We run parts depots where people push small crates from picking to packing all day. Our own workshop will build and maintain 40 driverless carts a year to take over that walk.

1. Carry two of our nesting crates side by side, each 560 x 415 x 280 mm, 50 kg in all with the crates. They are loaded by hand, so the deck may be no higher than 450 mm.
2. Travel at 0.52 m/s and run an 8 hour shift on one charge.
3. Follow the white tape on our floors, 30 to 50 mm wide, through curves of 1 m radius, and stop at stations marked by a 20 x 3 mm disc magnet in the floor.
4. Be no larger than 1,100 x 750 mm in plan and no heavier than 90 kg without crates.
5. Run on dry, level indoor floors with joints up to 3 mm high. IP20 is enough.
6. Share aisles with people: stop before it touches someone in its way, stop at a light touch if that fails, and meet ISO 3691-4.
7. Show its state to every side with both crates on, and sound a warning before it starts.
8. If it dies, one person must be able to push it aside without power or tools, using no more than 100 N on any control.
9. Trolleys scrape it and cleaners wipe it wet. The outside must not rust where it is scratched.
10. Our fitters must be able to take out the drive with hand tools within an hour.
11. Parts and work should stay near €6,500 a cart.

The workshop turns, mills, saws, welds and folds sheet. Local suppliers offer laser cutting, casting, forging, grinding, gear cutting, rubber and plastics moulding, 3D printing, coating and circuit boards.

## Design

## What load, floor and shift ask for

I estimate the cart at 80 kg, so it rolls with 130 kg, or 1,280 N. Rolling drag at 3 % is 38 N and a start at 0.5 m/s² adds 65 N: about 100 N at the floor. A shift at 48 W takes 384 Wh. I add three rough cases: all 500 N of load on one deck rail, a 400 N foot on the front bumper, and a 50 N knock on top of the signal light.

## Steering without a steering motor

| Question | Chosen | Rejected | What decides |
|---|---|---|---|
| Drive | Two driven wheels on a free swivel at the front, fixed wheels behind | Two driven wheels fixed to the frame | Each correction would yaw the whole cart: 130 x (0.9² + 0.63²)/12 = 13 kg m². The swivelling unit has under 0.4 |
| | | One driven, steered wheel | It needs 12 N m on one wheel, plus a steering motor and its driver |
| Energy | Two 12 V, 40 Ah lead blocks | Lithium | The blocks weigh 25 kg, which the 90 kg limit allows, and they cost less |
| Frame | Welded stainless tube | Painted mild steel | It rusts at the first scrape |
| | | Bolted aluminium profile | Every joint needs a bracket and screws |

The swivel lies 585 mm ahead of the rear axle. A 1 m curve needs asin(585/1,000) = 36°, and the stops allow 90° either way. A contactless potentiometer reads the angle through gears, which leaves the swivel's bore free for cables.

## Keeping the drive wheels on the floor

Two castors and two fixed wheels carry the load. If the drive unit were rigid, a floor joint could leave its wheels hanging, so it slides ±10 mm on two 16 mm rods. It also rocks ±4°, which lets wheels 260 mm apart differ by 18 mm in height.

Two springs of 69 N and about 16 kg of own weight press roughly 300 N on the floor. At a friction of 0.6 that grips 180 N. The rated pull is 160 N. Each spring gives 69/29 = 2.4 N/mm, so with the unit 10 mm lower the grip falls to about 150 N, still more than the 100 N of a start.

The pull acts 242 mm below the middle of the ball bushes. Each rod's pair, 53 mm apart, sees 80 x 242/53 = 365 N, plus 40 N direct: about 400 N on the worst bush, rated 774 N. The lower swivel bearing takes 160 x 217.5/45 = 773 N, which is light work for a 6205.

The wheels turn the swivel by running at different speeds. They give 80 N x 0.26 m = 21 N m. Tread scrub takes about 2 N m, and bearing drag and cable twist add a little.

For pushing by hand, a lever with two cams lifts the unit about 8 mm. At first contact it needs 295 N x 15.5/150 = 30 N at the knob, about 50 N with friction. It ends 10° past centre, so it stays up.

## Two motors that do not fit on one axle

Each gearmotor with its brake is 157 mm long, and only 220 mm lies between the wheels. One motor therefore sits ahead of the axle and one behind, each with a chain, and both sides use the same pieces.

A 60 W motor at 3,000 rpm gives 0.19 N m. Through 30:1 and 14 to 21 teeth, at 70 %, the wheel gets 6 N m, or 80 N at its 75 mm radius. Speed is 3,000/45 x π x 0.15/60 = 0.52 m/s. The chain pulls 6,000/32 = 188 N.

## Stopping before a leg, and at one

With the brakes closed the wheels skid; their grip and a third of the rolling drag slow the cart at about 0.15 g. From full speed the cart needs 68 mm for 130 ms of delay and 93 mm of skid: 161 mm. Only a sensor that looks ahead can do that without contact, so a safety laser scanner cuts the drive at 0.5 m and slows the cart to 0.15 m/s from 1.2 m.

The bumper covers that creep speed. It needs 6.5 mm to open a switch, 10.5 mm of delay and 8 mm of skid: 25 of its 30 mm. Its springs push with 19 N at rest and 64 N at full stroke. The foot on one rod gives 400 x 73 = 29,200 N mm, or 110 MPa in the 13.9 mm shank. At the bar's very end it puts 400 x 433/316 = 548 N on the nearer rod, or about 150 MPa. The rubber mounts between bar and rods are weaker, and have yet to be tested under such a foot. Rubber mounts let the bar swing at a corner hit, so neither rod jams. A cone on each rod works its switch however the rod is turned.

Three stop buttons, two at the rear and one under the front top rail, and the bumper switches act through a safety relay on two contactors in series, which cut both the motors and the brake coils.

## Frame, deck and batteries

The frame is 25 x 25 x 1.5 tube. With 500 N in the middle of an end rail, 605 mm between post axes, the moment is 75,600 N mm and the stress about 92 MPa beside the deck screw's hole. The crates stand on a 3 mm aluminium deck, 403 mm up. Each crate's 250 N lies on 355 mm of a 412 mm gap between rails: 125 x (206 - 89) = 14,600 N mm, or about 20 MPa over the 500 mm of its foot, and twice that if one crate holds the whole load. The knock on the light, 375 mm above its bracket, gives 50 x 375 = 18,750 N mm, or about 80 MPa in the bracket's 56 x 5 mm; the bought pole has yet to be tested. The batteries sit low behind the drive, with the control box between them. They hold 960 Wh; half of that lasts 10 h at 48 W.

## Processes for forty a year

Such numbers do not pay for casting dies or large moulds. Only the wheel tread gets a mould.

| Pieces | Material | Process and what it asks |
|---|---|---|
| Posts, rails, bearers | 304 tube | Sawn, drilled, welded; every closed run of tube gets a vent or a nut hole |
| Skirts, plates, tray, button panel, most brackets | 304 sheet and plate | Laser, bent where needed; 6.5 mm holes for M5, since a welded frame strays |
| Deck with its raised edge, control box, guards | 5052-H32 | Laser, bend, powder coat; the edge is welded on before coating |
| Cradle, bridge, scanner bracket | S235 | Laser, bend, paint; the bridge gets milled faces and reamed holes for the rods |
| Yoke, axle holder, swivel plate, switch blocks | 6061-T6 | Milled |
| Hubs, rims, bearing and bush housings, most spacers | 6061-T6 | Turned; hubs and rims anodised |
| Axle, rocking pin, swivel shaft | C45 | Turned, bearing seats ground, blackened |
| Guide rods | 100Cr6 | Turned, hardened, ground for the ball bushes |
| Steering gears | Acetal and brass | Hobbed |
| Treads | NBR | Moulded onto the rims |
| Bumper bar, sleeve, guides, rods | 6061, foam, acetal, 304 | Sawn, turned, milled |

Gearmotors, brakes, chains, bearings, ball bushes, castors, batteries, scanner, switches, motor drivers and signal light are bought.

## Cables through the swivel

Two 6 mm motor cables and one 4 mm sensor cable pass the swivel shaft's 19 mm bore. They hang in a loop above it, from a clamp on the bridge. The motors' round plugs are 12 mm across, so they pass the bore ready fitted. Power and control leads meet in the control box.

## Assembly, and getting the drive out

The frame is welded and takes its rivet nuts. Wheels and bumper follow. The drive unit is built on the bench, lowered into the front bay and held by four M8 screws. Then come scanner, tray, control box, batteries, button panel, front stop button, harness, skirts, deck and light.

To take the drive out, undo the signal light's three screws and the deck's ten, free the light's cable, lift both off, unbolt the scanner from the bridge, since it reaches under the front top rail, unplug the other cables, free them from the bridge and undo the four M8. A wheel comes off its hub with four M5; with the chain guard lifted, the motor's screws lie open and the chain stays on.

## Check against the brief

- **Two crates, 50 kg, deck height:** met, 92 MPa in the rail, where 304 yields at about 205, and 40 MPa in the deck, where 5052 yields at about 90 even beside a weld; 403 mm, or 423 mm over the raised edge, of 450.
- **Speed:** met by calculation, 0.52 m/s.
- **Shift:** not shown. At 48 W it lasts 10 h, but rolling loaded takes 38 x 0.52/0.7 = 28 W from the motors, their losses on top, and 1.3 A x 24 V = 31 W for controls and brakes. Half the charge allows 480/8 = 60 W. The average has to be measured; if it is higher, the batteries must grow.
- **Tape, curves, magnets:** 36° of the 90° is used; tape and magnet reading to be tested.
- **Size:** met, 996 x 670 mm of 1,100 x 750, over bumper, light bracket and deck tabs.
- **Mass:** met by estimate, 80 of 90 kg, before the new bumper.
- **Joints of 3 mm:** missed by calculation when it starts fully loaded with both rear wheels against one. Moments about the castor wheels put (785 x 328 + 500 x 343 - 300 x 111)/696 = 570 N on them, which takes 570 x 17/47 = 206 N, about 245 N with drag, and the grip is 180 N. With the whole load in the rear crate, 209 mm further back on a wheelbase of 696 mm, they carry 500 x 209/696 = 150 N more. That takes about 300 N, and the motors give 1.5 x 160 = 240 N at their current limit. The castors miss too: with the whole load in the front crate they carry 565 N, and their smaller wheels take 565 x 14.7/34.5 = 241 N, about 280 N with drag. The wheel springs must press harder and the motors pull harder; how hard, with the knob's force, has to be worked out and tested.
- **IP20:** to be tested; the control box's vents are slots 4 mm wide.
- **Stopping before contact:** 161 mm inside a 500 mm field by calculation; to be tested. Missed in a 1 m curve at full speed: while the cart stops, its inner front corner, 830 mm ahead of the rear axle, swings 161 x 830/1,000 = 134 mm sideways, and the 800 mm wide field covers 65 mm there. The field must widen into curves, or the cart slow down for them.
- **Stopping at a light touch:** missed at full speed, where the bumper would need about 135 mm and has 30. At 0.15 m/s it holds by calculation. The bumper also leaves 60 mm of the cart's width uncovered at either side. It must span all 670 mm and have more stroke than a stop takes; stroke, harder braking and the 1,100 mm of length have to be worked out together.
- **ISO 3691-4:** missed. The front has a stop button of its own, since the two at the rear are out of reach from there. For things lower than about 110 mm the slow-down rests on the ordinary controller, with the bumper behind it only down to 68 mm. A leg and the standard's lying test body, 200 mm thick, reach higher and meet the scanner's 0.5 m field. For low things the new bumper must stop the cart from full speed and reach down to the frame's underside, 35 mm up.
- **State visible all round:** met. The lamps begin at 683 mm, level with the crates' rims; on a pole 30 mm shorter the rims would hide the green one from ahead. The buzzer warns before a start.
- **Pushing by hand:** about 50 N at the knob with the present wheel springs, then 38 N of drag to push it loaded. Harder springs raise the knob's force, which must stay within 100 N; to be tested.
- **Rust:** met. Frame, covers and deck are stainless steel and aluminium, and painted steel stays inside the frame. The castors and the outer screws are stainless too: the rear castors stand open to the side, where zinc plating would be scraped through.
- **Drive out in an hour:** to be tested.
- **Cost:** not costed; parts and work have to be priced against the €6,500 before release. Lead batteries, no steering motor, sawn tube and folded sheet serve it.

One more trade-off: friction alone would hold the crates at 0.15 g of braking, but not in a collision. The deck therefore has a raised edge round the crates' feet, of four strips 3 mm thick. It could be 47 mm high and stay within 450 mm for loading; 20 mm spares the loaders' arms. At 1 g both crates put 500 x 20/660 = 15 MPa on the front strip. A collision can be harder than that, and the edge has yet to be tested in one.

The model below still lacks the new bumper, the harder wheel springs, the motors' stronger pull and the scanner's answer to curves. All four hold up its release.

design.py (build123d, millimetres) builds the pieces and their assembly, and ends with product, the parts list, where each made piece names the folder of its shop programs. Its other words: bodies: what moves as one, the first standing still; joins: how the copies of a body hold; joints: a tree, each at 0 in the pose drawn; stops: copies that meet at the end of a range; couples: gears, screws, belts and cables; followers: pushed along until they touch; rolls: how it runs on the floor; springs: their two ends; cables: drawn only; order: each copy with the way it comes from, and how far; show: about six seconds of the product at work; along: threaded on before the wire is fixed; carries: the load of its use; yearly: how many are made in a year; spec: the ratings, loads, sizes and flows of such a product; drives: what moves each axis; tools: tool points with their payload. Part 1 of 5:

FILE: design.py
"""Tape-following cart for two crates. X points forward, Y to the left; the floor is z = 0."""

import functools
import math

from build123d import *


# ---------------------------------------------------------------- frame
FRAME_L, FRAME_W = 900, 630
TUBE, TUBE_WALL, TUBE_R = 25, 1.5, 2.5  # square stainless tube
FLOOR_GAP, WAIST, FRAME_TOP = 35, 155, 400  # underside of the frame, top of the waist rails, top of the frame
END_X, SIDE_Y = (FRAME_L - TUBE) / 2, (FRAME_W - TUBE) / 2  # axes of the corner posts
LOW_Z, WAIST_Z, TOP_Z = FLOOR_GAP + TUBE / 2, WAIST - TUBE / 2, FRAME_TOP - TUBE / 2  # axes of the rails
INNER_X, INNER_Y = FRAME_L / 2 - TUBE, FRAME_W / 2 - TUBE
STEP_X = -312.5  # the lower rail steps up here, over the rear wheel
POST_L, BAY_L, CROSS_L = FRAME_TOP - TUBE - FLOOR_GAP, END_X - TUBE, 2 * INNER_Y
POST_Z = FLOOR_GAP + POST_L / 2
VENT = 4  # lets the gas out of a tube that is welded shut
RIVET_HOLE = {4: 6, 5: 7}  # holes for blind rivet nuts, by thread
RIVET_HEAD = 0.6  # depth of their countersunk heads
CLEAR = {3: 3.4, 4: 4.5, 5: 5.5, 6: 6.6, 8: 9, 10: 10.5}  # clearance holes, by thread
FRAME_HOLE = 6.5  # for M5 screws into the welded frame, whose holes stray by 0.7
EDGE_BREAK = 0.3  # chamfer on the cut edges that a hand meets
PAD_T, PAD_HOLE = 5, 40  # plates that are welded to the frame, and the hole that lightens those over the wheels

# ---------------------------------------------------------------- skirts, deck
SKIRT_T, SKIRT_H = 1.2, WAIST - FLOOR_GAP
SKIRT_L = END_X + TUBE
SKIRT_SCREWS = (-160, 0, 160)  # along the side rails
FRONT_SCREWS = (-240, 0, 240)  # along the front rails
REAR_SCREWS = (LOW_Z, WAIST_Z - TUBE)  # heights on the rear posts
DECK_T, DECK_R = 3, 4
STRIP_T, STRIP_H = 5, 24  # rubber edge strips on the top rails
DECK_L, DECK_W = FRAME_L + 2 * STRIP_T, FRAME_W + 2 * STRIP_T
DECK_Z = FRAME_TOP + DECK_T
TAB_W, TAB_PITCH, TAB_FIRST = 120, 236, -278  # sloping tabs round the deck; the foremost ends at the corner
TAB_ANGLE, END_TAB_ANGLE, TAB_L, DECK_CORNER = 70, 90, 28, 5  # the end tabs hang straight down, and stay behind the bumper at its full stroke
DECK_SCREWS = (-360, -120, 120, 360)
DECK_SINK = 9
EDGE_T, EDGE_H, EDGE_GAP = 3, 20, 5  # strips that stand round the crates' feet, and their distance from them
SIDE_EDGE_L, END_EDGE_L = 700, 440  # the corners stay open, so that water runs off

# ---------------------------------------------------------------- crates and tower light
CRATE_TOP, CRATE_FOOT, CRATE_H = (395, 540), (355, 500), 280
CRATE_RIM, CRATE_WALL, CRATE_X, CRATE_PITCH = 10, 2.5, -22, 418
LABEL, LABEL_Z, LABEL_BEAD = (170, 120), 200, (3, 1.5)  # field on each long wall, its height, and the bead round it
LEDGE, LEDGE_Z = (340, 2, 3), 50  # closes the ribs on each short wall: length, how far it stands beyond the wall's top, thickness; below the rim
BAIL_D, BAIL_PIVOT, BAIL_BAR = 6, (242, 20), (276, 56)  # stacking bails: along the crate, below its rim
LIGHT_AT, LIGHT_D, LIGHT_POLE, LIGHT_FOOT = (-475, -228), 42, 18, 46
LIGHT_BODY, LIGHT_TIERS, LIGHT_TIER, LIGHT_CAP = 235, 280, 28, 8  # heights over the deck, the lamps from the crates' rims up; a tier's and the cap's own
LIGHT_NECK, LIGHT_NECK_L = 36, 5
LIGHT_PCD, LIGHT_FOOT_T, LIGHT_HOLE, LIGHT_EAR = 34, 4, 10, 56  # it stands on an ear of the deck, over a bracket on the frame

# ---------------------------------------------------------------- support wheels
REAR_X, REAR_Y = (STEP_X - END_X) / 2, 250  # in the middle of the frame's arch
REAR_PAD, REAR_PAD_AT = (120, 105), (-385, 257.5)
CASTOR_X, CASTOR_Y = 351, 216  # a swinging wheel clears the rails and the drive unit by 6
BRACKET_X, BRACKET_Y, BRACKET_R, BRACKET_TOP = (306, 395), (138, 174), 6.5, 153  # castor bracket; its nose carries the bumper guide

# ---------------------------------------------------------------- bumper
BUMPER_X, BUMPER_Z, BUMPER_D, BUMPER_L = 470, 90, 45, 550
BUMPER_STROKE, BUMPER_ROD_Y = 30, 158
WINDOW = (560, 52)  # the bumper gives way into the front plate
CORE_D, CORE_FLAT, CAP_L, CAP_STUD = 20, 1, 24, 20
MOUNT_D, MOUNT_H, MOUNT_PLATE, MOUNT_STUD = 20, 15, 2, 18  # rubber mounts, M6: on a corner hit the bar swings 6 degrees, and neither rod jams
SLEEVE_L = BUMPER_L - 2 * CAP_L
GUIDE_X, GUIDE_L, GUIDE_W, GUIDE_UNDER, GUIDE_WALL = 320, 77, 36, 11, 5  # acetal guide: rear face, sizes, depth under the rod, rear wall
GUIDE_SCREW_X, GUIDE_SCREW_Y, GUIDE_WASHER = (8, 68), 12.5, (4.3, 9, 0.8)  # through bolts
RUN_OUT = (13.75, 1)  # the drilled end of its reamed bore
GUIDE_BORE, TAIL_BORE = 14, 7.5  # the rod runs on its shank alone, 35 deep at rest; a foot of 400 N bends it with 110 MPa, and the tail stays clear
BROD_TAIL, BROD_D, BROD_STEP, BROD_SEAT, BROD_BACK = 6.4, GUIDE_BORE - 0.1, 17, 23, 5
RAMP_X, RAMP_ANGLE, ROLLER_X, ROLLER_HOLE = 36, 35, 33.5, 16  # a cone on each rod forces its switch open within 6.5 of stroke, whichever way the rod is turned
E_CLIP = (0.7, 5, 0.75, 11, 4.2)  # DIN 6799: thickness, groove diameter, groove width, outside, gap
BSPRING_D, BSPRING_WIRE, BSPRING_COILS, BSPRING_FREE, BSPRING_L = 21, 1.4, 6, 59, 46  # 19 N for the pair, 64 N at full stroke
SWITCH_BLOCK, SWITCH_THREAD = (24, 25), 10  # length and height; it holds a limit switch to 0.5 in height, and the cone's lift leaves 0.75 either way
DOWEL, DOWEL_X, DOWEL_IN = (4, 20), 18, 8  # ISO 2338; two stand so deep in the block, and locate it on the guide

# ---------------------------------------------------------------- safety scanner
SCANNER_X, SCANNER_Z, SCANNER_TILT = 398, 175, 6  # it hangs head down and looks over the front rail; its plane falls to the bumper's lower edge 930 ahead of it
SCANNER_PLATE, SCANNER_EDGE, SCANNER_ADJUST = 3, 10, 3  # its bracket: thickness, room round a screw, and the slot that sets the tilt
SCANNER_FEET, SCANNER_FOOT_Z = (115, 140), 193  # the bracket's screws in the bridge's right flange, ahead of the swivel axis

# ---------------------------------------------------------------- drive unit, about the swivel axis
SWIVEL_X, SWIVEL_RANGE, ROCK_RANGE, TRAVEL = 210, 90, 4, 10
WHEEL_D, WHEEL_W, TRACK, TREAD_T, TREAD_R = 150, 40, 260, 10, 3
AXLE_Z = WHEEL_D / 2
AXLE_D, AXLE_SEAT, JOURNAL, PIN_D = 25, 25.05, 20, 12
WHEEL_BEARING, SWIVEL_BEARING = (20, 42, 12), (25, 52, 15)  # 6004, 6205
WHEEL_SPACER, SWIVEL_SPACER = 6, 30
WHEEL_IN = (TRACK - WHEEL_W) / 2  # inner face of a wheel, and the axle's shoulder
HUB_BOSS, HUB_BOSS_L, HUB_SPIGOT, HUB_BORE, HUB_PCD, HUB_THREAD = 52, 14, 30, 26.5, 40, 8
HUB_SEAT = WHEEL_BEARING[1] - 0.02  # N7: the outer rings turn under the load, and are pressed in
HUB_FLANGE, HUB_FLANGE_T, HUB_PILOT, WHEEL_PCD, RIM_T = 68, 10, 48, 58, 6  # the wheel comes off its hub, and lays the motor's screws bare with the chain still on
PITCH, ROLLER, TOOTH_W = 9.525, 6.35, 5.3  # ISO 606 chain 06B-1
WHEEL_TEETH, MOTOR_TEETH, LINKS, MOTOR_X = 21, 14, 38, 97.05
CHAIN_Y = WHEEL_IN - HUB_BOSS_L - TOOTH_W / 2
GEARBOX_RATIO, MOTOR_SQ, GEARHEAD_L, MOTOR_L, MOTOR_PCD = 30, 90, 60, 70, 104
OUTPUT_D, OUTPUT_L, OUTPUT_BOSS, KEY_W, KEY_L, KEY_AT = 15, 40, 34, 5, 20, 28  # DIN 6885 key
MOTOR_SOCKET, SOCKET_BOX, PLUG_D, PLUG_L, PLUG_THREAD = (-48, -26, -120), (6, 16, 16), 12, 20, (10, 5)  # on the motor's side; the round plug passes the swivel's bore beside the other motor's cable
MOTOR_THREAD, MOTOR_WASHER, BRAKE_THREAD = 18, (8.4, 16, 1.6), 10
FRICTION_D, FRICTION_BORE, FRICTION_T = 54, 12, 2  # steel face for the brake's disc
SPROCKET_HUB, SPROCKET_L, SPROCKET_SCREW_AT = 31, 25, 13
CRADLE_T, CRADLE_Z, CRADLE_X, CRADLE_Y, CRADLE_TOP = 3, 17, 147, 72, 138  # thickness, underside, half length, inner face of a wall, top
CRADLE_FLOOR = CRADLE_Z + CRADLE_T
WALL_BACK, NOSE_W, NOSE_TOP, CHAIN_ADJUST = 30, 114, 71, 4
MARKER_AT, MARKER_L, EAR_W = (120, -97), 48, 36  # the marker sensor's face is flush with the cradle's underside; a 20 x 3 magnet in the floor gives 19 mT there
GUARD_T, GUARD_ROOF, GUARD_X, GUARD_Y, GUARD_LOW = 1.5, 121, (-43, 131), (84, 103), 32
GUARD_SCREWS, GUARD_SCREW_Z = (68, 112), 131
BLOCK_X, BLOCK_Y, BLOCK_TOP, BLOCK_SCREWS, BLOCK_THREAD = 38.4, 80, 94, (20, 56), 16  # axle holder
YOKE_X, YOKE_Y, YOKE_TOP, YOKE_SLOT, YOKE_ROOF, YOKE_R = 68, 56, 135, 44, 115, 10
YOKE_LOW = AXLE_Z - (AXLE_Z - CRADLE_FLOOR - YOKE_Y / 2 * math.sin(math.radians(ROCK_RANGE))) / math.cos(math.radians(ROCK_RANGE))  # the cheeks end the rocking
YOKE_BORE, YOKE_THREAD, ROCK_BUSH, THRUST_DISC = 25, 15, (12, 16, 12), (13, 24, 2.5)
SHAFT_D, SHAFT_BORE, SHAFT_FLANGE, SHAFT_FLANGE_T, SHAFT_PCD, SHAFT_FLATS, SHAFT_SHOULDER = 25, 19, 56, 8, 44, 22, 32
SHAFT_SEAT, SHAFT_SLIDE, JOURNAL_SEAT = SHAFT_D + 0.01, SHAFT_D - 0.01, JOURNAL - 0.01  # ground: k5 in the lower swivel bearing, g5 above it and under the wheels
SHAFT_RELIEF = (24.4, 2)  # between the two fits
CABLE_BUSH = (SHAFT_BORE, 17, 23, 9)  # hole, bore, flange, length; it is slit, and goes round the cables
RADIAL_Z, ARM_Z, SHAFT_TOP = 165, 233, 254
RADIAL_TOP = RADIAL_Z + 2 * SWIVEL_BEARING[2] + SWIVEL_SPACER
HOLDER_D, HOLDER_Z, HOLDER_FLANGE, HOLDER_FLANGE_T, HOLDER_PCD = 66, (160, 231), 92, 10, 79
BRIDGE_L, BRIDGE_W, BRIDGE_T, BRIDGE_Z, BRIDGE_H, BRIDGE_HOLE = 392, 150, 4, 175, 28, 96
BRIDGE_TOP = BRIDGE_Z + BRIDGE_T
BRIDGE_BOLTS, BRIDGE_PAD, BRIDGE_PAD_X = (372, 100), (60, 130), 205
BRIDGE_SPACER = (8.4, 16, BRIDGE_Z - WAIST - PAD_T)
PLATE_L, PLATE_W, PLATE_T, PLATE_Z, PLATE_ENDS, PLATE_SIDES = 248, 134, 10, 214, 44, 144
PLATE_TOP = PLATE_Z + PLATE_T
ROD_X, ROD_D, ROD_COLLAR, ROD_FLATS, ROD_PILOT, ROD_STUD = 90, 16, 24, 21, (12, 3), 19
SPOT_FACE, ROD_WASHER = (28, 0.5), (10.5, 20, 2)  # each rod stands on a milled face of the bridge, in a reamed hole
BALL_BUSH, BUSH_SPACER = (ROD_D, 28, 37), 16
HOUSING_D, HOUSING_Z, HOUSING_LIP, HOUSING_FLANGE, HOUSING_FLANGE_T, HOUSING_PCD = 36, (194, 291), 3, 64, 6, 55
SPRING_D, SPRING_WIRE, SPRING_COILS, SPRING_FREE, SPRING_L = 45, 3.5, 9, 104, 75
SPRING_Z, SEAT_Z, SEAT_D, SEAT_T = PLATE_TOP + HOUSING_FLANGE_T, HOUSING_Z[1] + TRAVEL, 48, 4
SEAT_TOP = SPRING_Z + SPRING_L + SEAT_T
# a lever with two cams lifts the drive wheels off the floor, with 50 N at its knob; the cart is then pushed on its four free wheels
LIFT, LEVER_RANGE, HANDLE_REST = 8, 100, 40  # it stops 10 degrees past centre; the handle swings over the top, so its weight holds it at either end
LEVER_X, LEVER_D, LEVER_HOLE, LEVER_Y, LEVER_L, LEVER_BEND, LEVER_THREAD = -59, 12, 12.3, (-BRIDGE_W / 2, 265), 150, 24, 20  # both chain guards lift out past it
CAM_R, CAM_T, CAM_Y, CAM_BORE, CAM_BACK_R, CAM_HEEL_R, CAM_RING = 12, 10, 61.5, 12.2, 14, 1.5, (12.2, 16, 4)
LEVER_Z = BRIDGE_TOP + CAM_R
CAM_NOSE = PLATE_Z + LIFT - LEVER_Z - CAM_R
CAM_PIN, KNOB = (4, 20, 0.8), (40, 37, 21)  # ISO 8752: diameter, length, wall; ball knob: diameter, height, depth of its thread
ARM_T, ARM_HUB, ARM_W, ARM_L = 8, 48, 16, 60
STOP_D, STOP_L, STOP_PIN, STOP_Y, STOP_WASHER = 18, 25, 8, 50, (6.4, 12, 1.6)
STOP_X = (ARM_W + STOP_D) / 2
MODULE, SWIVEL_TEETH, POT_TEETH, GEAR_W, BACKLASH, GEAR_PCD = 1, 48, 36, 8, 0.1, 37
GEAR_Z, POT_X = ARM_Z + ARM_T, MODULE * (SWIVEL_TEETH + POT_TEETH) / 2
POT_TEETH_Z = (1.5, 7.5)  # the small gear stands on a boss, and its teeth run clear of the stop arm
POT_HUB, POT_HUB_L, POT_POSTS, POT_POST_L, POT_PLATE = 18, 6, (48, 32), 40, (32, 78)
POT_PLATE_Z = PLATE_TOP + POT_POST_L
SHELF_T, SHELF_Z, SHELF_X, SHELF_LOW, SHELF_SCREW = 1.5, 46, 174, 22, (40, 61)  # guide sensor bracket; its screws' y and z
GUIDE_BOARD, GUIDE_BOARD_X, GUIDE_BOARD_HOLES, GUIDE_POST = (NOSE_W, 20), 162, 84, 14
EYES, EYE_PITCH, EYE_ROW, EYE_PAIR = 8, 14, 6.5, 5  # the tape sensors
GUIDE_PLUGS = {"controller": (8, -2), "marker": (-20, -2)}  # on the board's back
CLAMP, CLAMP_X, CLAMP_SCREW_Y = (104, 10, 10), 50, 25  # holds the cables that swing with the unit, on the bridge
CLIP_H, CLIP_Z, CLIP_ROWS = 8, BRIDGE_Z + 15, (4, -4)  # cable clips: stand-off, height on the bridge's flange, and two rows under the right waist rail
LINK_D, LINK_CLIPS = 6, (-200, -75, 75, 200)  # the sheathed link between the batteries, and its clips on the cross rail
BOARD_T, BOARD_POST = 1.6, 10

# ---------------------------------------------------------------- batteries and controls
BATTERY, BATTERY_X, BATTERY_Y = (197, 165, 170), -168, 202
POLE_X, POLE_Y, POLE_H = 75, 60, 4
TRAY_T, TRAY_Z, TRAY_LIP, LIP_W = 1.5, FLOOR_GAP + TUBE, 65, 200
TRAY_TOP = TRAY_Z + TRAY_T
BATTERY_WINDOW, BOX_WINDOW = (160, 125), (170, 170)  # cut-outs in the tray
BEARER_X = 114  # either side of the batteries' middle
STRAP_W, STRAP_PAD, STRAP_SQUEEZE = 25, (180, 8), 2.5  # the foam pad takes up the blocks' 2 mm of scatter
STRAP_H = BATTERY[2] + STRAP_PAD[1] - STRAP_SQUEEZE
FUSE_X, FUSE_BOX, FUSE_STUDS = -32, (90, 30, 28), 104
BOX_T, LID_T, BOX_L, BOX_W, BOX_H, BOX_FLANGE = 2, 1.2, 250, 232, 128, (18, 150)  # control box
BOX_SCREW_Y, LID_SCREWS, BOX_PORT_Y, BOX_PORT_Z = 103, (BOX_L - 20, 110), 40, 108
RAIL_AT, RAIL_L, RAIL_SCREWS = (-52, -36), 156, 144  # EN 60715 rail, 35 x 7.5; places are about the box's middle
TERMINALS, FUSE_TERMINAL, CONTACTOR, RELAY = (50, 36, 46), (62, 6.2, 56), (88, 22.5, 70), (99, 22.5, 96)
TERMINALS_Y, FUSE_TERMINAL_Y, CONTACTOR_Y, RELAY_Y = 12, (-9.5, -16, -22.5, -29), (-44, -67), -90  # the fuses: controls, left driver, right driver, brakes
DRIVER, DRIVER_X, DRIVER_Y, DRIVER_SCREWS = (86, 28, 66), -48, (94, 58), 98
MAIN_BOARD, MAIN_BOARD_X = (160, 80), 62
MAIN_BOARD_HOLES = [(75 * i, 35 * j) for i in (-1, 0, 1) for j in (-1, 1)]
MAIN_PLUGS = {"safety": (-62, 32), "light": (-46, 32), "start": (-32, 32), "supply": (-14, 32), "charger": (13, 32), "right driver": (32, 32), "left driver": (56, 32),
              "guide": (-50, -32), "scanner": (-26, -32), "steering": (30, -32)}
PANEL_T, PANEL_H, PANEL_Z, PANEL_SCREWS, PANEL_FLANGE = 2, 104, 319, 70, 12  # button panel
BACK_W, BACK_H, BACK_D, BACK_POST_Y = 574, PANEL_H - 2 * PANEL_T - 1, 60, 260
ESTOP_Y, START_Y, RESET_Y, MAINS_Y, CHARGE_FUSE_Y, CHARGE_Y = 205, -140, -95, 0, 60, 110
FRONT_STOP_Y, FRONT_STOP_Z, STOP_BRACKET, STOP_BRACKET_Z = 220, 340, (60, 75), 352.5  # front stop button, above the scanned plane; its bracket's width and height, and its middle
CHARGE_FUSE = (12, 30, 15, 9)  # panel fuse holder: thread, depth, cap's diameter and height
BACK_PORT_X, LIGHT_PORT_Z = 28, 352
BIG_GROMMET, SMALL_GROMMET = (25, 19, 31, BOX_T), (12, 8, 16, PANEL_T)  # hole, bore, flange, sheet
DECK_BUSH = (LIGHT_HOLE, 8, 12, 9)  # it reaches through the deck and the light's bracket

# ---------------------------------------------------------------- catalogue sizes of bought units
# swivel castor
CASTOR_D = 75  # wheel diameter
CASTOR_W = 25  # tread width
CASTOR_H = 100  # total height, floor to plate top
CASTOR_PL = 77  # plate length
CASTOR_PW = 67  # plate width
CASTOR_PT = 2.5  # plate thickness
CASTOR_HX = 61.5  # bolt holes apart, along the plate's length
CASTOR_HY = 51.5  # bolt holes apart, along its width
CASTOR_HOLE = 8.2  # bolt hole
CASTOR_OFF = 30  # axle behind the swivel axis
CASTOR_HUB = 32  # hub length, between the fork's legs
CASTOR_AXLE = 8  # axle bolt
CASTOR_T = 2.5  # fork sheet thickness
CASTOR_RACE = 50  # diameter of the swivel bearing
CASTOR_RH = 9  # height of the swivel bearing

# fixed castor
FIXED_D = 100  # wheel diameter
FIXED_W = 32  # tread width
FIXED_H = 125  # height from the floor to the plate's top
FIXED_L = 100  # plate length, along the way it rolls
FIXED_B = 85  # plate width
FIXED_T = 2.5  # thickness of plate and legs
FIXED_HX = 80  # hole spacing along the length
FIXED_HY = 60  # hole spacing across, to the slots' middles
FIXED_HOLE = 9  # width of the bolt holes
FIXED_SLOT = 0  # how far a bolt can shift in its slot, 0 for a round hole
FIXED_TURN = 90  # the slots' angle from the plate's length
FIXED_HUB = 40  # room between the legs, the hub's length
FIXED_AXLE = 10  # axle diameter
FIXED_RIM = 74  # inside diameter of the tread ring
FIXED_ROUND = 0.22  # rounding of the tread's edges, as a share of its width

# contactless Hall potentiometer
POT_D = 22  # body diameter
POT_DEPTH = 20  # body depth behind the panel
POT_BUSH = 10  # bush thread, major diameter
POT_BUSH_L = 8  # bush length from the panel's back
POT_SHAFT = 6  # shaft diameter
POT_LEN = 25  # shaft's end from the panel's back
POT_FLAT = (5.5, 15)  # flat on the D shaft: thickness left, length
POT_NUT = 14  # nut across flats
POT_PANEL = 2  # panel thickness for which the nut is drawn
POT_PEG = (1.8, 8.7)  # locating peg: diameter, distance from the shaft's axis

# limit switch with a roller plunger, from the roller's lowest point
LIMIT_BODY = (16, 30, 48)  # thickness, width, height
LIMIT_FOOT = 22  # the body's underside
LIMIT_COLLAR = (13, 5)  # diameter, length
LIMIT_PLUNGER = (10, 4, 20)  # diameter, lower and upper end
LIMIT_ROLLER = (12, 4.5)  # diameter, width
LIMIT_HOLES = (20, 30)  # apart, height
LIMIT_LEAD = 60  # height of the cable's outlet
LIMIT_TRAVEL = 4.5  # the contacts are forced open at 3

# safety laser scanner
SCANNER = (80, 45, 90)  # square base, its height, height overall
SCANNER_WINDOW = (64, 50)  # diameters at the foot and the top of the window
SCANNER_PLANE = 65  # height of the plane that it scans
SCANNER_HOLES = (50, 18, 8)  # M5 in either side: apart, height, deep
SCANNER_LEADS = (24, 12)  # outlets of its two cables: apart, height

# emergency stop
ESTOP_D = 22  # threaded body in the hole
ESTOP_COLLAR = 29.5  # collar diameter
ESTOP_COLLAR_H = 11  # collar height
ESTOP_HEAD = 40  # mushroom head diameter
ESTOP_HEAD_H = 19  # head height
ESTOP_RISE = 39  # head's top above the panel, without a key
ESTOP_TRAVEL = 5  # travel to the latch
ESTOP_KEY_D = 0  # lock barrel in the head, 0 for twist release
ESTOP_PANEL = 2  # panel thickness that it is drawn for
ESTOP_MAX_PANEL = 5  # thickest panel
ESTOP_NUT = 29  # fixing ring diameter
ESTOP_NUT_H = 6  # fixing ring height
ESTOP_DEEP = 47  # depth behind the panel's front, without solder tabs
ESTOP_BLOCK_W = 10  # width of one contact block
ESTOP_BLOCK_L = 38  # length of the contact blocks
ESTOP_BLOCKS = 2  # contact blocks side by side
ESTOP_SCREW = 5.5  # head of a terminal screw, turned from behind (0: solder tabs)
ESTOP_TERM_W = 0  # solder tab's width (0: screw terminals)
ESTOP_TERM_T = 0  # solder tab's thickness
ESTOP_TERM_L = 0  # solder tab's length

# push button
BUTTON_BEZEL = 29.5  # bezel diameter
BUTTON_BEZEL_H = 11  # bezel height
BUTTON_THREAD = 22  # barrel thread, major diameter
BUTTON_BUTTON = 22.5  # button diameter
BUTTON_RAISE = 0  # button's top above the bezel
BUTTON_TRAVEL = 4  # button travel
BUTTON_PANEL = 2  # panel thickness for which the nut is drawn
BUTTON_BLOCKS = [-10]  # x of each contact block's middle
BUTTON_BLOCK_L = 40  # contact block length, along y
BUTTON_DEPTH = 52  # depth behind the panel's front

# main switch
MAINS_A = 48  # front plate, square
MAINS_PLATE = 5  # front plate thickness
MAINS_E = 36  # fixing holes apart, both ways
MAINS_SCREW = 4  # fixing screw
MAINS_CENTRE = 10  # panel hole for the shaft
MAINS_PANEL = 2  # panel thickness that it is drawn for
MAINS_B = 43  # switch body, square
MAINS_BASE = 18  # depth of the indexing part behind the panel
MAINS_STAGE = 9.6  # depth of one contact stage
MAINS_STAGES = 1  # stages, two contacts each
MAINS_GRIP = 34  # knob's grip length
MAINS_KNOB_D = 29  # knob's disc
MAINS_KNOB_H = 20  # knob height above the plate
MAINS_ANGLES = [0, 60]  # knob angles of the positions, clockwise from the top

# charging socket
CHARGE_RING = 4  # contacts on the circle
CHARGE_PC = 9  # contacts' circle
CHARGE_SLEEVE = (3, 2)  # a contact's outside and bore
CHARGE_SUNK = 3  # the contacts end so far behind the front
CHARGE_THREAD = 20  # thread, pitch 1 mm
CHARGE_FRONT = 13  # from the panel's back to the front end
CHARGE_FLANGE = 24  # flange diameter
CHARGE_FT = 2.5  # flange thickness
CHARGE_REAR = 20  # diameter behind the flange
CHARGE_BACK = 8.5  # from the panel's back to the insert's end
CHARGE_CUP = 5  # length of the solder cups
CHARGE_INSIDE = 17  # bore for the plug
CHARGE_NUT = 23  # nut across flats
CHARGE_NUTT = 2  # nut thickness

# spring-applied brake
BRAKE_OD = 46  # coil body's diameter
BRAKE_L = 25  # length from the mounting face
BRAKE_PCD = 40  # circle of the three mounting screws
BRAKE_HOLE = 3.2  # hole for a mounting screw
BRAKE_SLEEVE = 5  # diameter of the spacer sleeves round the screws
BRAKE_DISC = 4  # friction disc's thickness
BRAKE_PLATE = 2.5  # armature plate's thickness
BRAKE_GAP = 0.1  # air gap when braked
BRAKE_BORE = 6  # hub's bore, H7
BRAKE_KEY = 2  # keyway's width
BRAKE_KH = 1  # keyway's depth in the hub
BRAKE_HUB = 10.5  # hub's outer diameter
BRAKE_HL = 8  # hub's length
BRAKE_WIRE = 1.3  # lead's outer diameter

LOW = (Align.CENTER, Align.CENTER, Align.MIN)
HIGH = (Align.CENTER, Align.CENTER, Align.MAX)
SIDES = (1, -1)  # left, right


def at(origin, z=(0, 0, 1), x=None):
    """A place with its z axis along z."""
    return Plane(origin, x or ((0, 1, 0) if abs(z[0]) > 0.9 else (1, 0, 0)), z).location


def ring_of(pcd, count, start=45):
    return [(pcd / 2 * math.cos(a), pcd / 2 * math.sin(a)) for a in (math.radians(start + 360 * k / count) for k in range(count))]


def grid_of(x, y):
    return [(i * x / 2, j * y / 2) for i in SIDES for j in SIDES]


def broken(profile):
    """The corners (r, z) of a turned section; a third number chamfers that corner."""
    points = []
    for before, corner, after in zip(profile[-1:] + profile, profile, profile[1:] + profile[:1]):
        here = Vector(corner[:2])
        ends = [here + (Vector(other[:2]) - here).normalized() * corner[2] for other in (before, after)] if len(corner) > 2 else [here]
        points += [(p.X, p.Y) for p in ends]
    return points


def groove(radius, z, clip):
    """The corners of a circlip's groove that begins at z."""
    return [(radius, z), (clip[1] / 2, z), (clip[1] / 2, z + clip[2]), (radius, z + clip[2])]


def turned_section(profile):
    with BuildSketch(Plane.XZ) as section:
        Polygon(*broken(profile), align=None)
    return section.sketch


def sheet_section(plane, line, t, r):
    """The section of sheet t thick, bent to the inner radius r along a middle line."""
    line = [Vector(p) for p in line]
    ways = [(b - a).normalized() for a, b in zip(line, line[1:])]
    normals = [Vector(-w.Y, w.X) for w in ways]
    mitres = [(a + b) / (1 + a.dot(b)) for a, b in zip(normals[:1] + normals, normals + normals[-1:])]
    left, right = ([p + m * (s * t / 2) for p, m in zip(line, mitres)] for s in SIDES)
    with BuildSketch(plane) as section:
        Polygon(*right, *left[::-1], align=None)
        for k in range(1, len(line) - 1):
            inside, outside = (left, right) if ways[k - 1].cross(ways[k]).Z > 0 else (right, left)
            fillet(section.vertices().sort_by_distance(inside[k])[0], r)
            fillet(section.vertices().sort_by_distance(outside[k])[0], r + t)
    return section.sketch


# ================================================================ frame
# Each tube: length on its axis, mitres at both ends, holes as (along it, the face's normal, thread of the rivet nut or None for a vent)
UP, DOWN, OUT = (0, 0, 1), (0, 0, -1), (0, -1, 0)
TOP_SIDE_RAIL = (2 * END_X, (45, -45), [(x, UP, 4) for x in DECK_SCREWS] + [(0, DOWN, None)])
TOP_END_RAIL = (2 * SIDE_Y, (45, -45), [(0, UP, 4)])
POST = (POST_L, (0, 0), [])
REAR_POST = (POST_L, (0, 0), [(z - POST_Z, UP, 5) for z in (*REAR_SCREWS, PANEL_Z - PANEL_SCREWS / 2, PANEL_Z + PANEL_SCREWS / 2)])
SIDE_RAIL = (BAY_L, (0, 0), [(x, UP, 5) for x in SKIRT_SCREWS])
FRONT_RAIL = (CROSS_L, (0, 0), [(y, UP, 5) for y in FRONT_SCREWS])
CROSS_RAIL = (CROSS_L, (0, 0), [(0, DOWN, None)])
BEARER = (CROSS_L, (0, 0), [(s * y, UP, 5) for s in SIDES for y in (BOX_SCREW_Y, BATTERY_Y)])
ARCH_RAIL = (STEP_X + INNER_X, (0, 45), [(0, OUT, None)])
STEP_POST = (WAIST_Z - LOW_Z, (45, 45), [])
BATTERY_RAIL = (-STEP_X - TUBE / 2, (45, 0), [(0, OUT, None)])


def frame_tube(length, mitres, holes):
    with BuildPart() as tube:
        with BuildSketch(Plane.YZ):
            RectangleRounded(TUBE, TUBE, TUBE_R)
            RectangleRounded(TUBE - 2 * TUBE_WALL, TUBE - 2 * TUBE_WALL, TUBE_R - TUBE_WALL, mode=Mode.SUBTRACT)
        extrude(amount=length / 2 + TUBE, both=True)
        for end, mitre in zip((-1, 1), mitres):
            split(bisect_by=Plane((end * length / 2, 0, 0), z_dir=(-end, end * math.tan(math.radians(mitre)), 0)))
        for x, normal, thread in holes:
            with Locations(at(Vector(x, 0, 0) + Vector(normal) * (TUBE / 2), normal)):
                if thread:
                    CounterSinkHole(RIVET_HOLE[thread] / 2, RIVET_HOLE[thread] / 2 + RIVET_HEAD, 2 * TUBE_WALL, 90)
                else:
                    Hole(VENT / 2, 2 * TUBE_WALL)
    return tube.part


def make_top_side_rail():
    return frame_tube(*TOP_SIDE_RAIL)


def make_top_end_rail():
    return frame_tube(*TOP_END_RAIL)


def make_post():
    return frame_tube(*POST)


def make_rear_post():
    return frame_tube(*REAR_POST)


def make_side_rail():
    return frame_tube(*SIDE_RAIL)


def make_front_rail():
    return frame_tube(*FRONT_RAIL)


def make_cross_rail():
    return frame_tube(*CROSS_RAIL)


def make_bearer():
    return frame_tube(*BEARER)


def make_arch_rail():
    return frame_tube(*ARCH_RAIL)


def make_step_post():
    return frame_tube(*STEP_POST)


def make_battery_rail():
    return frame_tube(*BATTERY_RAIL)


def rear_pad_holes():
    return [(x + REAR_X - REAR_PAD_AT[0], y + REAR_Y - REAR_PAD_AT[1]) for x, y in grid_of(FIXED_HX, FIXED_HY)]


def make_rear_pad():
    with BuildPart() as pad:
        with BuildSketch():
            RectangleRounded(*REAR_PAD, 5)
            with Locations((-END_X - REAR_PAD_AT[0], SIDE_Y - REAR_PAD_AT[1])):  # passes round the post
                RectangleRounded(TUBE + 1, TUBE + 1, TUBE_R, mode=Mode.SUBTRACT)
        extrude(amount=PAD_T)
        with Locations(*rear_pad_holes()):
            Hole(CLEAR[8] / 2)
        with Locations((REAR_X - REAR_PAD_AT[0], REAR_Y - REAR_PAD_AT[1])):
            Hole(PAD_HOLE / 2)
    return pad.part


GUIDE_SCREWS = [(x, s * GUIDE_SCREW_Y) for x in GUIDE_SCREW_X for s in SIDES]
GUIDE_DOWELS = [(DOWEL_X, s * GUIDE_SCREW_Y) for s in SIDES]


def castor_bracket_holes(side):
    """About the castor's swivel axis: its four bolts, and the screws and dowels of the bumper guide."""
    guide = [(GUIDE_X + x - CASTOR_X, side * (BUMPER_ROD_Y + y - CASTOR_Y)) for x, y in GUIDE_SCREWS + GUIDE_DOWELS]
    return grid_of(CASTOR_HY, CASTOR_HX), guide


def castor_bracket(side):
    (back, front), (nose, inner) = BRACKET_X, BRACKET_Y
    wall = side * (INNER_Y - PAD_T / 2 - CASTOR_Y)
    bolts, screws = castor_bracket_holes(side)
    with BuildPart() as bracket:
        line = [(side * (nose - CASTOR_Y), PAD_T / 2), (wall, PAD_T / 2), (wall, BRACKET_TOP - CASTOR_H)]
        extrude(sheet_section(Plane.YZ.offset(back - CASTOR_X), line, PAD_T, BRACKET_R), front - back, dir=(1, 0, 0))
        with BuildSketch():  # room for the drive wheels' swing
            with Locations((back - CASTOR_X, side * (nose - CASTOR_Y))):
                RectangleRounded(2 * (GUIDE_X - back), 2 * (inner - nose), 8)
        extrude(amount=PAD_T, mode=Mode.SUBTRACT)
        with Locations(*bolts):
            Hole(CLEAR[8] / 2)
        Hole(PAD_HOLE / 2)
        with Locations(*screws):
            Hole(CLEAR[4] / 2)
        with Locations((GUIDE_X + ROLLER_X - CASTOR_X, side * (BUMPER_ROD_Y - CASTOR_Y))):  # for the limit switch's plunger
            Hole(ROLLER_HOLE / 2 + 0.5)
    return bracket.part


def make_left_castor_bracket():
    return castor_bracket(1)


def make_right_castor_bracket():
    return castor_bracket(-1)


BRIDGE_PAD_HOLES = [(BRIDGE_BOLTS[0] / 2 - BRIDGE_PAD_X, s * BRIDGE_BOLTS[1] / 2) for s in SIDES]


def make_bridge_pad():
    with BuildPart() as pad:
        with BuildSketch():
            RectangleRounded(*BRIDGE_PAD, 5)
        extrude(amount=PAD_T)
        with Locations(*BRIDGE_PAD_HOLES):
            Hole(CLEAR[8] / 2)
    return pad.part


def make_light_bracket():
    with BuildPart() as bracket:
        with BuildSketch():
            Circle(LIGHT_EAR / 2)
            Rectangle(LIGHT_EAR, LIGHT_EAR, align=(Align.MIN, Align.CENTER))
            with Locations((-FRAME_L / 2 - LIGHT_AT[0], 0)):  # it butts on the top rail
                Rectangle(LIGHT_EAR, 2 * LIGHT_EAR, align=(Align.MIN, Align.CENTER), mode=Mode.SUBTRACT)
        extrude(amount=PAD_T)
        Hole(LIGHT_HOLE / 2 + 1)
        with Locations(*ring_of(LIGHT_PCD, 3, 0)):
            Hole(4 / 2)  # M4
    return bracket.part


def make_stop_button_bracket():
    """It hangs from the front top rail; x runs to the cart's left, y up."""
    t, (width, height) = PANEL_T, STOP_BRACKET
    x = (width - t) / 2
    with BuildPart() as bracket:
        extrude(sheet_section(Plane.XZ, [(-x, -PANEL_FLANGE), (-x, t / 2), (x, t / 2), (x, -PANEL_FLANGE)], t, t), height / 2, both=True)  # flanges bear a blow on the button
        with Locations((0, FRONT_STOP_Z - STOP_BRACKET_Z)):
            Hole(22.3 / 2)
    return bracket.part


# On the scanner's bracket, from the middle of the scanned plane: forward and up
SCANNER_SCREWS = [tuple(Vector(s * SCANNER_HOLES[0] / 2, SCANNER_PLANE - SCANNER_HOLES[1]).rotate(Axis.Z, -SCANNER_TILT))[:2] for s in SIDES]
FOOT_SCREWS = [(SWIVEL_X + x - SCANNER_X, SCANNER_FOOT_Z - SCANNER_Z) for x in SCANNER_FEET]


def make_scanner_bracket():
    edge, front, top = SCANNER_EDGE, SCANNER[0] / 2, SCANNER_PLANE - 5
    back, low = (v - edge for v in FOOT_SCREWS[0])
    with BuildPart() as bracket:
        with BuildSketch():
            Polygon((back, low), (0, low), (front, top - 3 * edge), (front, top), (-front, top), (back, low + 2 * edge), align=None)
            fillet(vertices(), 5)
            with Locations(*FOOT_SCREWS, SCANNER_SCREWS[1]):
                Circle(CLEAR[5] / 2, mode=Mode.SUBTRACT)
            with Locations(SCANNER_SCREWS[0]):
                SlotCenterToCenter(SCANNER_ADJUST, CLEAR[5], rotation=90 - SCANNER_TILT, mode=Mode.SUBTRACT)
        extrude(amount=SCANNER_PLATE)
    return bracket.part


# ================================================================ skirts and deck
SKIRT_ROWS = (LOW_Z - FLOOR_GAP - SKIRT_H / 2, WAIST_Z - FLOOR_GAP - SKIRT_H / 2)
SKIRT_HOLES = [(x, y) for x in SKIRT_SCREWS for y in SKIRT_ROWS]
FRONT_HOLES = [(x, y) for x in FRONT_SCREWS for y in SKIRT_ROWS]
REAR_PLATE_HOLES = [(s * SIDE_Y, z - FLOOR_GAP - SKIRT_H / 2) for s in SIDES for z in REAR_SCREWS]


def make_side_skirt():
    with BuildPart() as skirt:
        with BuildSketch():
            RectangleRounded(SKIRT_L, SKIRT_H, 2)
            with Locations(*SKIRT_HOLES):
                Circle(FRAME_HOLE / 2, mode=Mode.SUBTRACT)
        extrude(amount=SKIRT_T)
    return skirt.part


def make_front_plate():
    with BuildPart() as plate:
        with BuildSketch():
            RectangleRounded(FRAME_W, SKIRT_H, 2)
            with Locations((0, BUMPER_Z - FLOOR_GAP - SKIRT_H / 2)):
                RectangleRounded(*WINDOW, 20, mode=Mode.SUBTRACT)
            with Locations(*FRONT_HOLES):
                Circle(FRAME_HOLE / 2, mode=Mode.SUBTRACT)
        extrude(amount=SKIRT_T)
    return plate.part


def make_rear_plate():
    with BuildPart() as plate:
        with BuildSketch():
            RectangleRounded(FRAME_W, SKIRT_H, 2)
            with Locations(*REAR_PLATE_HOLES):
                Circle(FRAME_HOLE / 2, mode=Mode.SUBTRACT)
        extrude(amount=SKIRT_T)
    return plate.part


DECK_HOLES = [(x, s * SIDE_Y) for s in SIDES for x in DECK_SCREWS] + [(s * END_X, 0) for s in SIDES]
LIGHT_SCREWS = [(LIGHT_AT[0] + x, LIGHT_AT[1] + y) for x, y in ring_of(LIGHT_PCD, 3, 0)]


def make_deck():
    def tabs(half, angle):
        slope = math.radians(angle)
        reach = (DECK_R + DECK_T / 2) * math.tan(slope / 2)
        knee = [(s * (half + reach), DECK_T / 2) for s in SIDES]
        tip = [(s * (half + reach + TAB_L * math.cos(slope)), DECK_T / 2 - TAB_L * math.sin(slope)) for s in SIDES]
        return [tip[1], knee[1], knee[0], tip[0]]

    with BuildPart() as deck:
        with BuildSketch():
            Rectangle(DECK_L, DECK_W)
            with Locations(LIGHT_AT):
                Circle(LIGHT_EAR / 2)
                Rectangle(LIGHT_EAR, LIGHT_EAR, align=(Align.MIN, Align.CENTER))
        extrude(amount=DECK_T)
        for k in range(4):
            start = TAB_FIRST + k * TAB_PITCH - TAB_W / 2
            extrude(sheet_section(Plane.YZ.offset(start), tabs(DECK_W / 2, TAB_ANGLE), DECK_T, DECK_R), min(TAB_W, DECK_L / 2 - start), dir=(1, 0, 0))
        for s in SIDES:
            extrude(sheet_section(Plane.XZ.offset(s * TAB_PITCH / 2), tabs(DECK_L / 2, END_TAB_ANGLE), DECK_T, DECK_R), TAB_W / 2, both=True)
        corners = [e for e in deck.edges().filter_by(GeomType.LINE) if abs(e.length - DECK_T) < 1e-3]
        fillet([e for e in corners if e.center().Z < -TAB_L / 2 or (e.center() - Vector(-DECK_L / 2, math.copysign(DECK_W / 2, e.center().Y), DECK_T / 2)).length < 1], DECK_CORNER)
        with Locations(*[(x, y, DECK_T) for x, y in DECK_HOLES]):
            CounterSinkHole(CLEAR[4] / 2, DECK_SINK / 2, counter_sink_angle=90)
        with Locations(LIGHT_AT):
            Hole(LIGHT_HOLE / 2)
        with Locations(*LIGHT_SCREWS):
            Hole(CLEAR[5] / 2)
    return deck.part


def deck_edge(length):
    with BuildPart() as edge:
        with BuildSketch():
            RectangleRounded(length, EDGE_T, 1)
        extrude(amount=EDGE_H)
        chamfer(edge.edges().group_by(Axis.Z)[-1], EDGE_BREAK)
    return edge.part


def make_side_edge():
    return deck_edge(SIDE_EDGE_L)


def make_end_edge():
    return deck_edge(END_EDGE_L)


def edge_strip(length):
    with BuildPart() as strip:
        Box(length, STRIP_H, STRIP_T, align=LOW)
    return strip.part


def make_side_strip():
    return edge_strip(DECK_L)


def make_front_strip():
    return edge_strip(FRAME_W)


def make_rear_strip():
    with BuildPart() as strip:
        add(edge_strip(FRAME_W))
        with Locations((-LIGHT_AT[1], STRIP_H / 2)):  # passes under the light's bracket
            Box(LIGHT_EAR + 6, 2 * PAD_T + 4, 3 * STRIP_T, mode=Mode.SUBTRACT)
    return strip.part


# ================================================================ bumper inside its sleeve
BROD_STOP, BROD_SPRING = GUIDE_L + BUMPER_STROKE, GUIDE_L + BSPRING_L  # along the rod, from the guide's rear face
BROD_END, BROD_MOUNT = BUMPER_X - CORE_D / 2 + CORE_FLAT - MOUNT_H - GUIDE_X, MOUNT_STUD + 2
RAMP_END = RAMP_X + (BROD_D - BROD_TAIL) / 2 / math.tan(math.radians(RAMP_ANGLE))
BUMPER_ROD = [(0, -BROD_BACK), (BROD_TAIL / 2, -BROD_BACK, 0.5), *groove(BROD_TAIL / 2, -E_CLIP[2], E_CLIP), (BROD_TAIL / 2, RAMP_X), (BROD_D / 2, RAMP_END), (BROD_D / 2, BROD_STOP),
              (BROD_STEP / 2, BROD_STOP, 0.3), (BROD_STEP / 2, BROD_SPRING), (BROD_SEAT / 2, BROD_SPRING, 0.3), (BROD_SEAT / 2, BROD_END, 0.3), (0, BROD_END)]
CORE_L, CORE_THREAD, SLEEVE_HOLE = SLEEVE_L, CAP_STUD + 3, MOUNT_D - 0.5
GUIDE_OVER = CASTOR_H - BUMPER_Z
SWITCH_FACE, BRACKET_OVER = ROLLER_X - LIMIT_BODY[0] / 2, GUIDE_OVER + PAD_T  # about the rod
LIMIT_SCREWS = [(SWITCH_FACE, s * LIMIT_HOLES[0] / 2, BROD_TAIL / 2 + LIMIT_HOLES[1] - BRACKET_OVER) for s in SIDES]  # on the switch block


def make_bumper_core():
    with BuildPart() as core:
        Cylinder(CORE_D / 2, CORE_L, rotation=(0, 90, 0))
        with Locations(*[(s * BUMPER_ROD_Y, 0, CORE_D / 2 - CORE_FLAT) for s in SIDES]):
            Box(MOUNT_D, CORE_D, CORE_D, align=LOW, mode=Mode.SUBTRACT)  # seats of the mounts
            Hole(6 / 2)  # M6
        with Locations(*[at((s * CORE_L / 2, 0, 0), (s, 0, 0)) for s in SIDES]):
            Hole(10 / 2, CORE_THREAD)  # M10
    return core.part


def make_bumper_sleeve():
    with BuildPart() as sleeve:
        with BuildSketch(Plane.YZ):
            Circle(BUMPER_D / 2)
            Circle(CORE_D / 2, mode=Mode.SUBTRACT)
        extrude(amount=SLEEVE_L / 2, both=True)
        with Locations(*[(s * BUMPER_ROD_Y, 0, 0) for s in SIDES]):
            Cylinder(SLEEVE_HOLE / 2, BUMPER_D, align=LOW, mode=Mode.SUBTRACT)
    return sleeve.part


CAP_R = 15
BUMPER_CAP = [(0, -CAP_STUD), (5, -CAP_STUD, 1), (5, -2.5), (3.9, -2.5), (3.9, 0), (BUMPER_D / 2, 0), (BUMPER_D / 2, CAP_L), (0, CAP_L)]  # M10 stud with its relief


def make_bumper_cap():
    with BuildPart() as cap:
        revolve(turned_section(BUMPER_CAP), Axis.Z)
        fillet(cap.edges().group_by(Axis.Z)[-1], CAP_R)
    return cap.part


def make_bumper_rod():
    with BuildPart() as rod:
        revolve(turned_section(BUMPER_ROD), Axis.Z)
        with Locations((0, 0, BROD_END)):
            Hole(6 / 2, BROD_MOUNT)  # M6
    return rod.part


def make_bumper_guide():
    with BuildPart() as guide:
        with Locations((GUIDE_L / 2, 0, -GUIDE_UNDER)):
            Box(GUIDE_L, GUIDE_W, GUIDE_UNDER + GUIDE_OVER, align=LOW)
        with Locations(at((GUIDE_L, 0, 0), (1, 0, 0))):
            CounterSinkHole(GUIDE_BORE / 2, GUIDE_BORE / 2 + 0.4, GUIDE_L - GUIDE_WALL - RUN_OUT[1], 90)
            Hole(RUN_OUT[0] / 2, GUIDE_L - GUIDE_WALL)
            Hole(TAIL_BORE / 2)
        with Locations((ROLLER_X, 0, GUIDE_OVER)):
            Hole(ROLLER_HOLE / 2, GUIDE_OVER)
        with Locations(*GUIDE_SCREWS):
            Hole(CLEAR[4] / 2)
        with Locations(*GUIDE_DOWELS):
            Hole(DOWEL[0] / 2)
    return guide.part


def make_switch_block():
    length, height = SWITCH_BLOCK
    with BuildPart() as block:
        with Locations((SWITCH_FACE - length / 2, 0)):
            Box(length, GUIDE_W, height, align=LOW)
        with Locations(*[at((x, y, 0), DOWN) for x, y in GUIDE_SCREWS[:2]], *[at(p, (1, 0, 0)) for p in LIMIT_SCREWS]):
            Hole(4 / 2, SWITCH_THREAD + 1)  # M4
        with Locations(*[at((x, y, 0), DOWN) for x, y in GUIDE_DOWELS]):
            Hole(DOWEL[0] / 2, DOWEL_IN + 1)
    return block.part


def coil(outer, wire, length):
    with BuildPart() as spring:
        Cylinder(outer / 2, length, align=LOW)
        Hole(outer / 2 - wire)
    return spring.part


def make_bumper_spring():
    return coil(BSPRING_D, BSPRING_WIRE, BSPRING_L)


# ================================================================ drive cradle and wheels
BLOCK_HOLES = grid_of(*BLOCK_SCREWS)
MOTOR_HOLES = ring_of(MOTOR_PCD, 4)

def make_cradle():
    t, mid = CRADLE_T, CRADLE_T / 2
    with BuildPart() as cradle:
        with BuildSketch():
            with Locations((-t / 2, 0)):
                Rectangle(2 * CRADLE_X - t, 2 * (CRADLE_Y - t))
            with Locations(MARKER_AT):  # ear for the marker sensor
                Circle(EAR_W / 2)
                Rectangle(EAR_W, EAR_W, align=(Align.CENTER, Align.MIN))
        extrude(amount=t)
        for s in SIDES:  # a wall for each gearmotor
            line = [(0, mid), (s * (CRADLE_Y + mid), mid), (s * (CRADLE_Y + mid), CRADLE_TOP - CRADLE_Z)]
            extrude(sheet_section(Plane.YZ.offset(-s * WALL_BACK), line, t, t), WALL_BACK + CRADLE_X - t, dir=(s, 0, 0))
            with BuildSketch(Plane((0, s * CRADLE_Y, AXLE_Z - CRADLE_Z), (s, 0, 0), (0, -s, 0))):
                Circle(AXLE_D / 2 + 1)
                with Locations((MOTOR_X, 0)):  # slots, to take up the chain's slack
                    SlotCenterToCenter(CHAIN_ADJUST, OUTPUT_BOSS + 0.4)
                    with Locations(*MOTOR_HOLES):
                        SlotCenterToCenter(CHAIN_ADJUST, CLEAR[8])
                with Locations(*[(x, GUARD_SCREW_Z - AXLE_Z) for x in GUARD_SCREWS]):
                    Circle(3 / 2)  # M3
            extrude(amount=-t, mode=Mode.SUBTRACT)
        line = [(0, mid), (CRADLE_X + mid, mid), (CRADLE_X + mid, NOSE_TOP - CRADLE_Z)]
        extrude(sheet_section(Plane.XZ, line, t, t), NOSE_W / 2, both=True)
        with Locations(*[at((CRADLE_X + t, s * SHELF_SCREW[0], SHELF_SCREW[1] - CRADLE_Z), (1, 0, 0)) for s in SIDES]):
            Hole(3 / 2, t)  # M3
        with Locations(*BLOCK_HOLES):
            Hole(CLEAR[6] / 2)
        with Locations(MARKER_AT):
            Hole(12 / 2)  # M12 x 1
    return cradle.part


def make_chain_guard():
    t, mid = GUARD_T, GUARD_T / 2
    (back, front), (inner, outer) = GUARD_X, GUARD_Y
    face, low = CRADLE_Y + CRADLE_T, GUARD_LOW - GUARD_ROOF
    with BuildPart() as guard:
        extrude(sheet_section(Plane.XZ.offset(face - inner), [(back, low), (back, mid), (front, mid), (front, low)], t, t), outer - inner, dir=(0, 1, 0))
        line = [(mid, CRADLE_TOP - GUARD_ROOF), (mid, mid), (outer - face, mid)]
        extrude(sheet_section(Plane.YZ.offset(-WALL_BACK), line, t, t), front - 5 + WALL_BACK, dir=(1, 0, 0))
        cover = outer - face + t + mid
        extrude(sheet_section(Plane.YZ.offset(back + 2 * t), [(inner - face, mid), (cover, mid), (cover, low)], t, t), front - back - 4 * t, dir=(1, 0, 0))
        with BuildSketch(Plane.XZ.offset(-cover)):  # it drops over both hubs
            for x, width in ((0, HUB_BOSS + 4), (MOTOR_X, SPROCKET_HUB + CHAIN_ADJUST + 3)):
                with Locations((x, AXLE_Z - GUARD_ROOF)):
                    Circle(width / 2)
                    Rectangle(width, AXLE_Z, align=(Align.CENTER, Align.MAX))
        extrude(amount=t, both=True, mode=Mode.SUBTRACT)
        with Locations(*[at((x, t, GUARD_SCREW_Z - GUARD_ROOF), (0, 1, 0)) for x in GUARD_SCREWS]):
            Hole(CLEAR[3] / 2 + 0.3, t)
    return guard.part


BRAKE_HOLES = ring_of(BRAKE_PCD, 3, 90)


def make_friction_plate():
    with BuildPart() as plate:
        Cylinder(FRICTION_D / 2, FRICTION_T, align=LOW)
        Hole(FRICTION_BORE / 2)
        with Locations(*BRAKE_HOLES):
            Hole(CLEAR[3] / 2)
    return plate.part


def make_axle_holder():
    with BuildPart() as holder:
        with Locations((0, 0, CRADLE_FLOOR - AXLE_Z)):
            Box(BLOCK_X, BLOCK_Y, BLOCK_TOP - CRADLE_FLOOR, align=LOW)
        with Locations(at((0, BLOCK_Y / 2, 0), (0, 1, 0))):
            CounterSinkHole(AXLE_SEAT / 2, AXLE_SEAT / 2 + 0.5, counter_sink_angle=90)
        with Locations(at((BLOCK_X / 2, 0, 0), (1, 0, 0))):
            CounterSinkHole(PIN_D / 2, PIN_D / 2 + 0.4, counter_sink_angle=90)
        with Locations(*[(x, y, CRADLE_FLOOR - AXLE_Z) for x, y in BLOCK_HOLES]):
            Hole(6 / 2, BLOCK_THREAD)  # M6
    return holder.part


# DIN 471 and DIN 472 circlips by size: thickness, groove diameter, groove width, width of the ring, height of the lugs, gap
SHAFT_CLIPS = {12: (1, 11.5, 1.1, 1.8, 3.3, 3.3), 20: (1.2, 19, 1.3, 2.6, 4, 3.6), 25: (1.2, 23.9, 1.3, 3, 4.4, 4.2)}
BORE_CLIPS = {28: (1.2, 29.4, 1.3, 2.9, 4.8, 5.4), 42: (1.75, 44.5, 1.85, 4.1, 5.9, 7.1), 52: (2, 55, 2.15, 4.7, 6.7, 7.6)}

WHEEL_STACK = 2 * WHEEL_BEARING[2] + WHEEL_SPACER
AXLE_CLIP, AXLE_END = WHEEL_IN + WHEEL_STACK + 0.1, WHEEL_IN + WHEEL_STACK + 5
AXLE_HALF = [(AXLE_D / 2, WHEEL_IN, 0.3), (JOURNAL_SEAT / 2, WHEEL_IN), *groove(JOURNAL_SEAT / 2, AXLE_CLIP, SHAFT_CLIPS[20]), (JOURNAL_SEAT / 2, AXLE_END, 1), (0, AXLE_END)]
AXLE = [(r, -z, *c) for r, z, *c in AXLE_HALF[::-1]] + AXLE_HALF


def make_axle():
    with BuildPart() as axle:
        revolve(turned_section(AXLE), Axis.Z)
        with Locations(at((0, 0, 0), (1, 0, 0))):
            Hole(PIN_D / 2)
    return axle.part


PIN_R, PIN_CLIP = PIN_D / 2 - 0.02, YOKE_X + 0.2
ROCKING_PIN = [(0, -3), (9, -3, 0.5), (9, 0), (PIN_R, 0), *groove(PIN_R, PIN_CLIP, SHAFT_CLIPS[12]), (PIN_R, PIN_CLIP + 4, 1), (0, PIN_CLIP + 4)]


def make_rocking_pin():
    with BuildPart() as pin:
        revolve(turned_section(ROCKING_PIN), Axis.Z)
    return pin.part


RIM_R, RIM_WEB, SEAT_R, HUB_END = WHEEL_D / 2 - TREAD_T, WHEEL_W - RIM_T, HUB_SEAT / 2, -HUB_BOSS_L - TOOTH_W + 0.3
WHEEL_HUB = [(HUB_BORE / 2, HUB_END), (HUB_SPIGOT / 2 - 0.02, HUB_END, 0.4), (HUB_SPIGOT / 2 - 0.02, -HUB_BOSS_L), (HUB_BOSS / 2, -HUB_BOSS_L, 0.5), (HUB_BOSS / 2, RIM_WEB - HUB_FLANGE_T),
             (HUB_FLANGE / 2, RIM_WEB - HUB_FLANGE_T, 0.5), (HUB_FLANGE / 2, RIM_WEB, 0.5), (HUB_PILOT / 2 - 0.03, RIM_WEB), (HUB_PILOT / 2 - 0.03, WHEEL_W, 0.5), (SEAT_R, WHEEL_W, 0.8),
             *groove(SEAT_R, WHEEL_STACK, BORE_CLIPS[42])[::-1], (SEAT_R, 0), (WHEEL_BEARING[1] / 2 - 3, 0), (WHEEL_BEARING[1] / 2 - 3, -1), (HUB_BORE / 2, -1)]
WHEEL_RIM = [(HUB_PILOT / 2, RIM_WEB, 0.5), (RIM_R - RIM_T, RIM_WEB), (RIM_R - RIM_T, 0, 0.5), (RIM_R, 0), (RIM_R, WHEEL_W), (HUB_PILOT / 2, WHEEL_W, 0.3)]
WHEEL_SCREWS = ring_of(WHEEL_PCD, 4)


def make_wheel_hub():
    with BuildPart() as hub:
        revolve(turned_section(WHEEL_HUB), Axis.Z)
        with Locations(*[(x, y, -HUB_BOSS_L) for x, y in ring_of(HUB_PCD, 4)]):
            Hole(4 / 2, HUB_THREAD + 1)  # M4
        with Locations(*WHEEL_SCREWS):
            Hole(5 / 2)  # M5
    return hub.part


def make_wheel_rim():
    with BuildPart() as rim:
        revolve(turned_section(WHEEL_RIM), Axis.Z)
        with Locations(*WHEEL_SCREWS):
            Hole(CLEAR[5] / 2)
    return rim.part


def make_wheel_tread():
    with BuildPart() as tread:
        Cylinder(WHEEL_D / 2, WHEEL_W, align=LOW)
        fillet(tread.edges().filter_by(GeomType.CIRCLE), TREAD_R)
        Hole(RIM_R)
    return tread.part
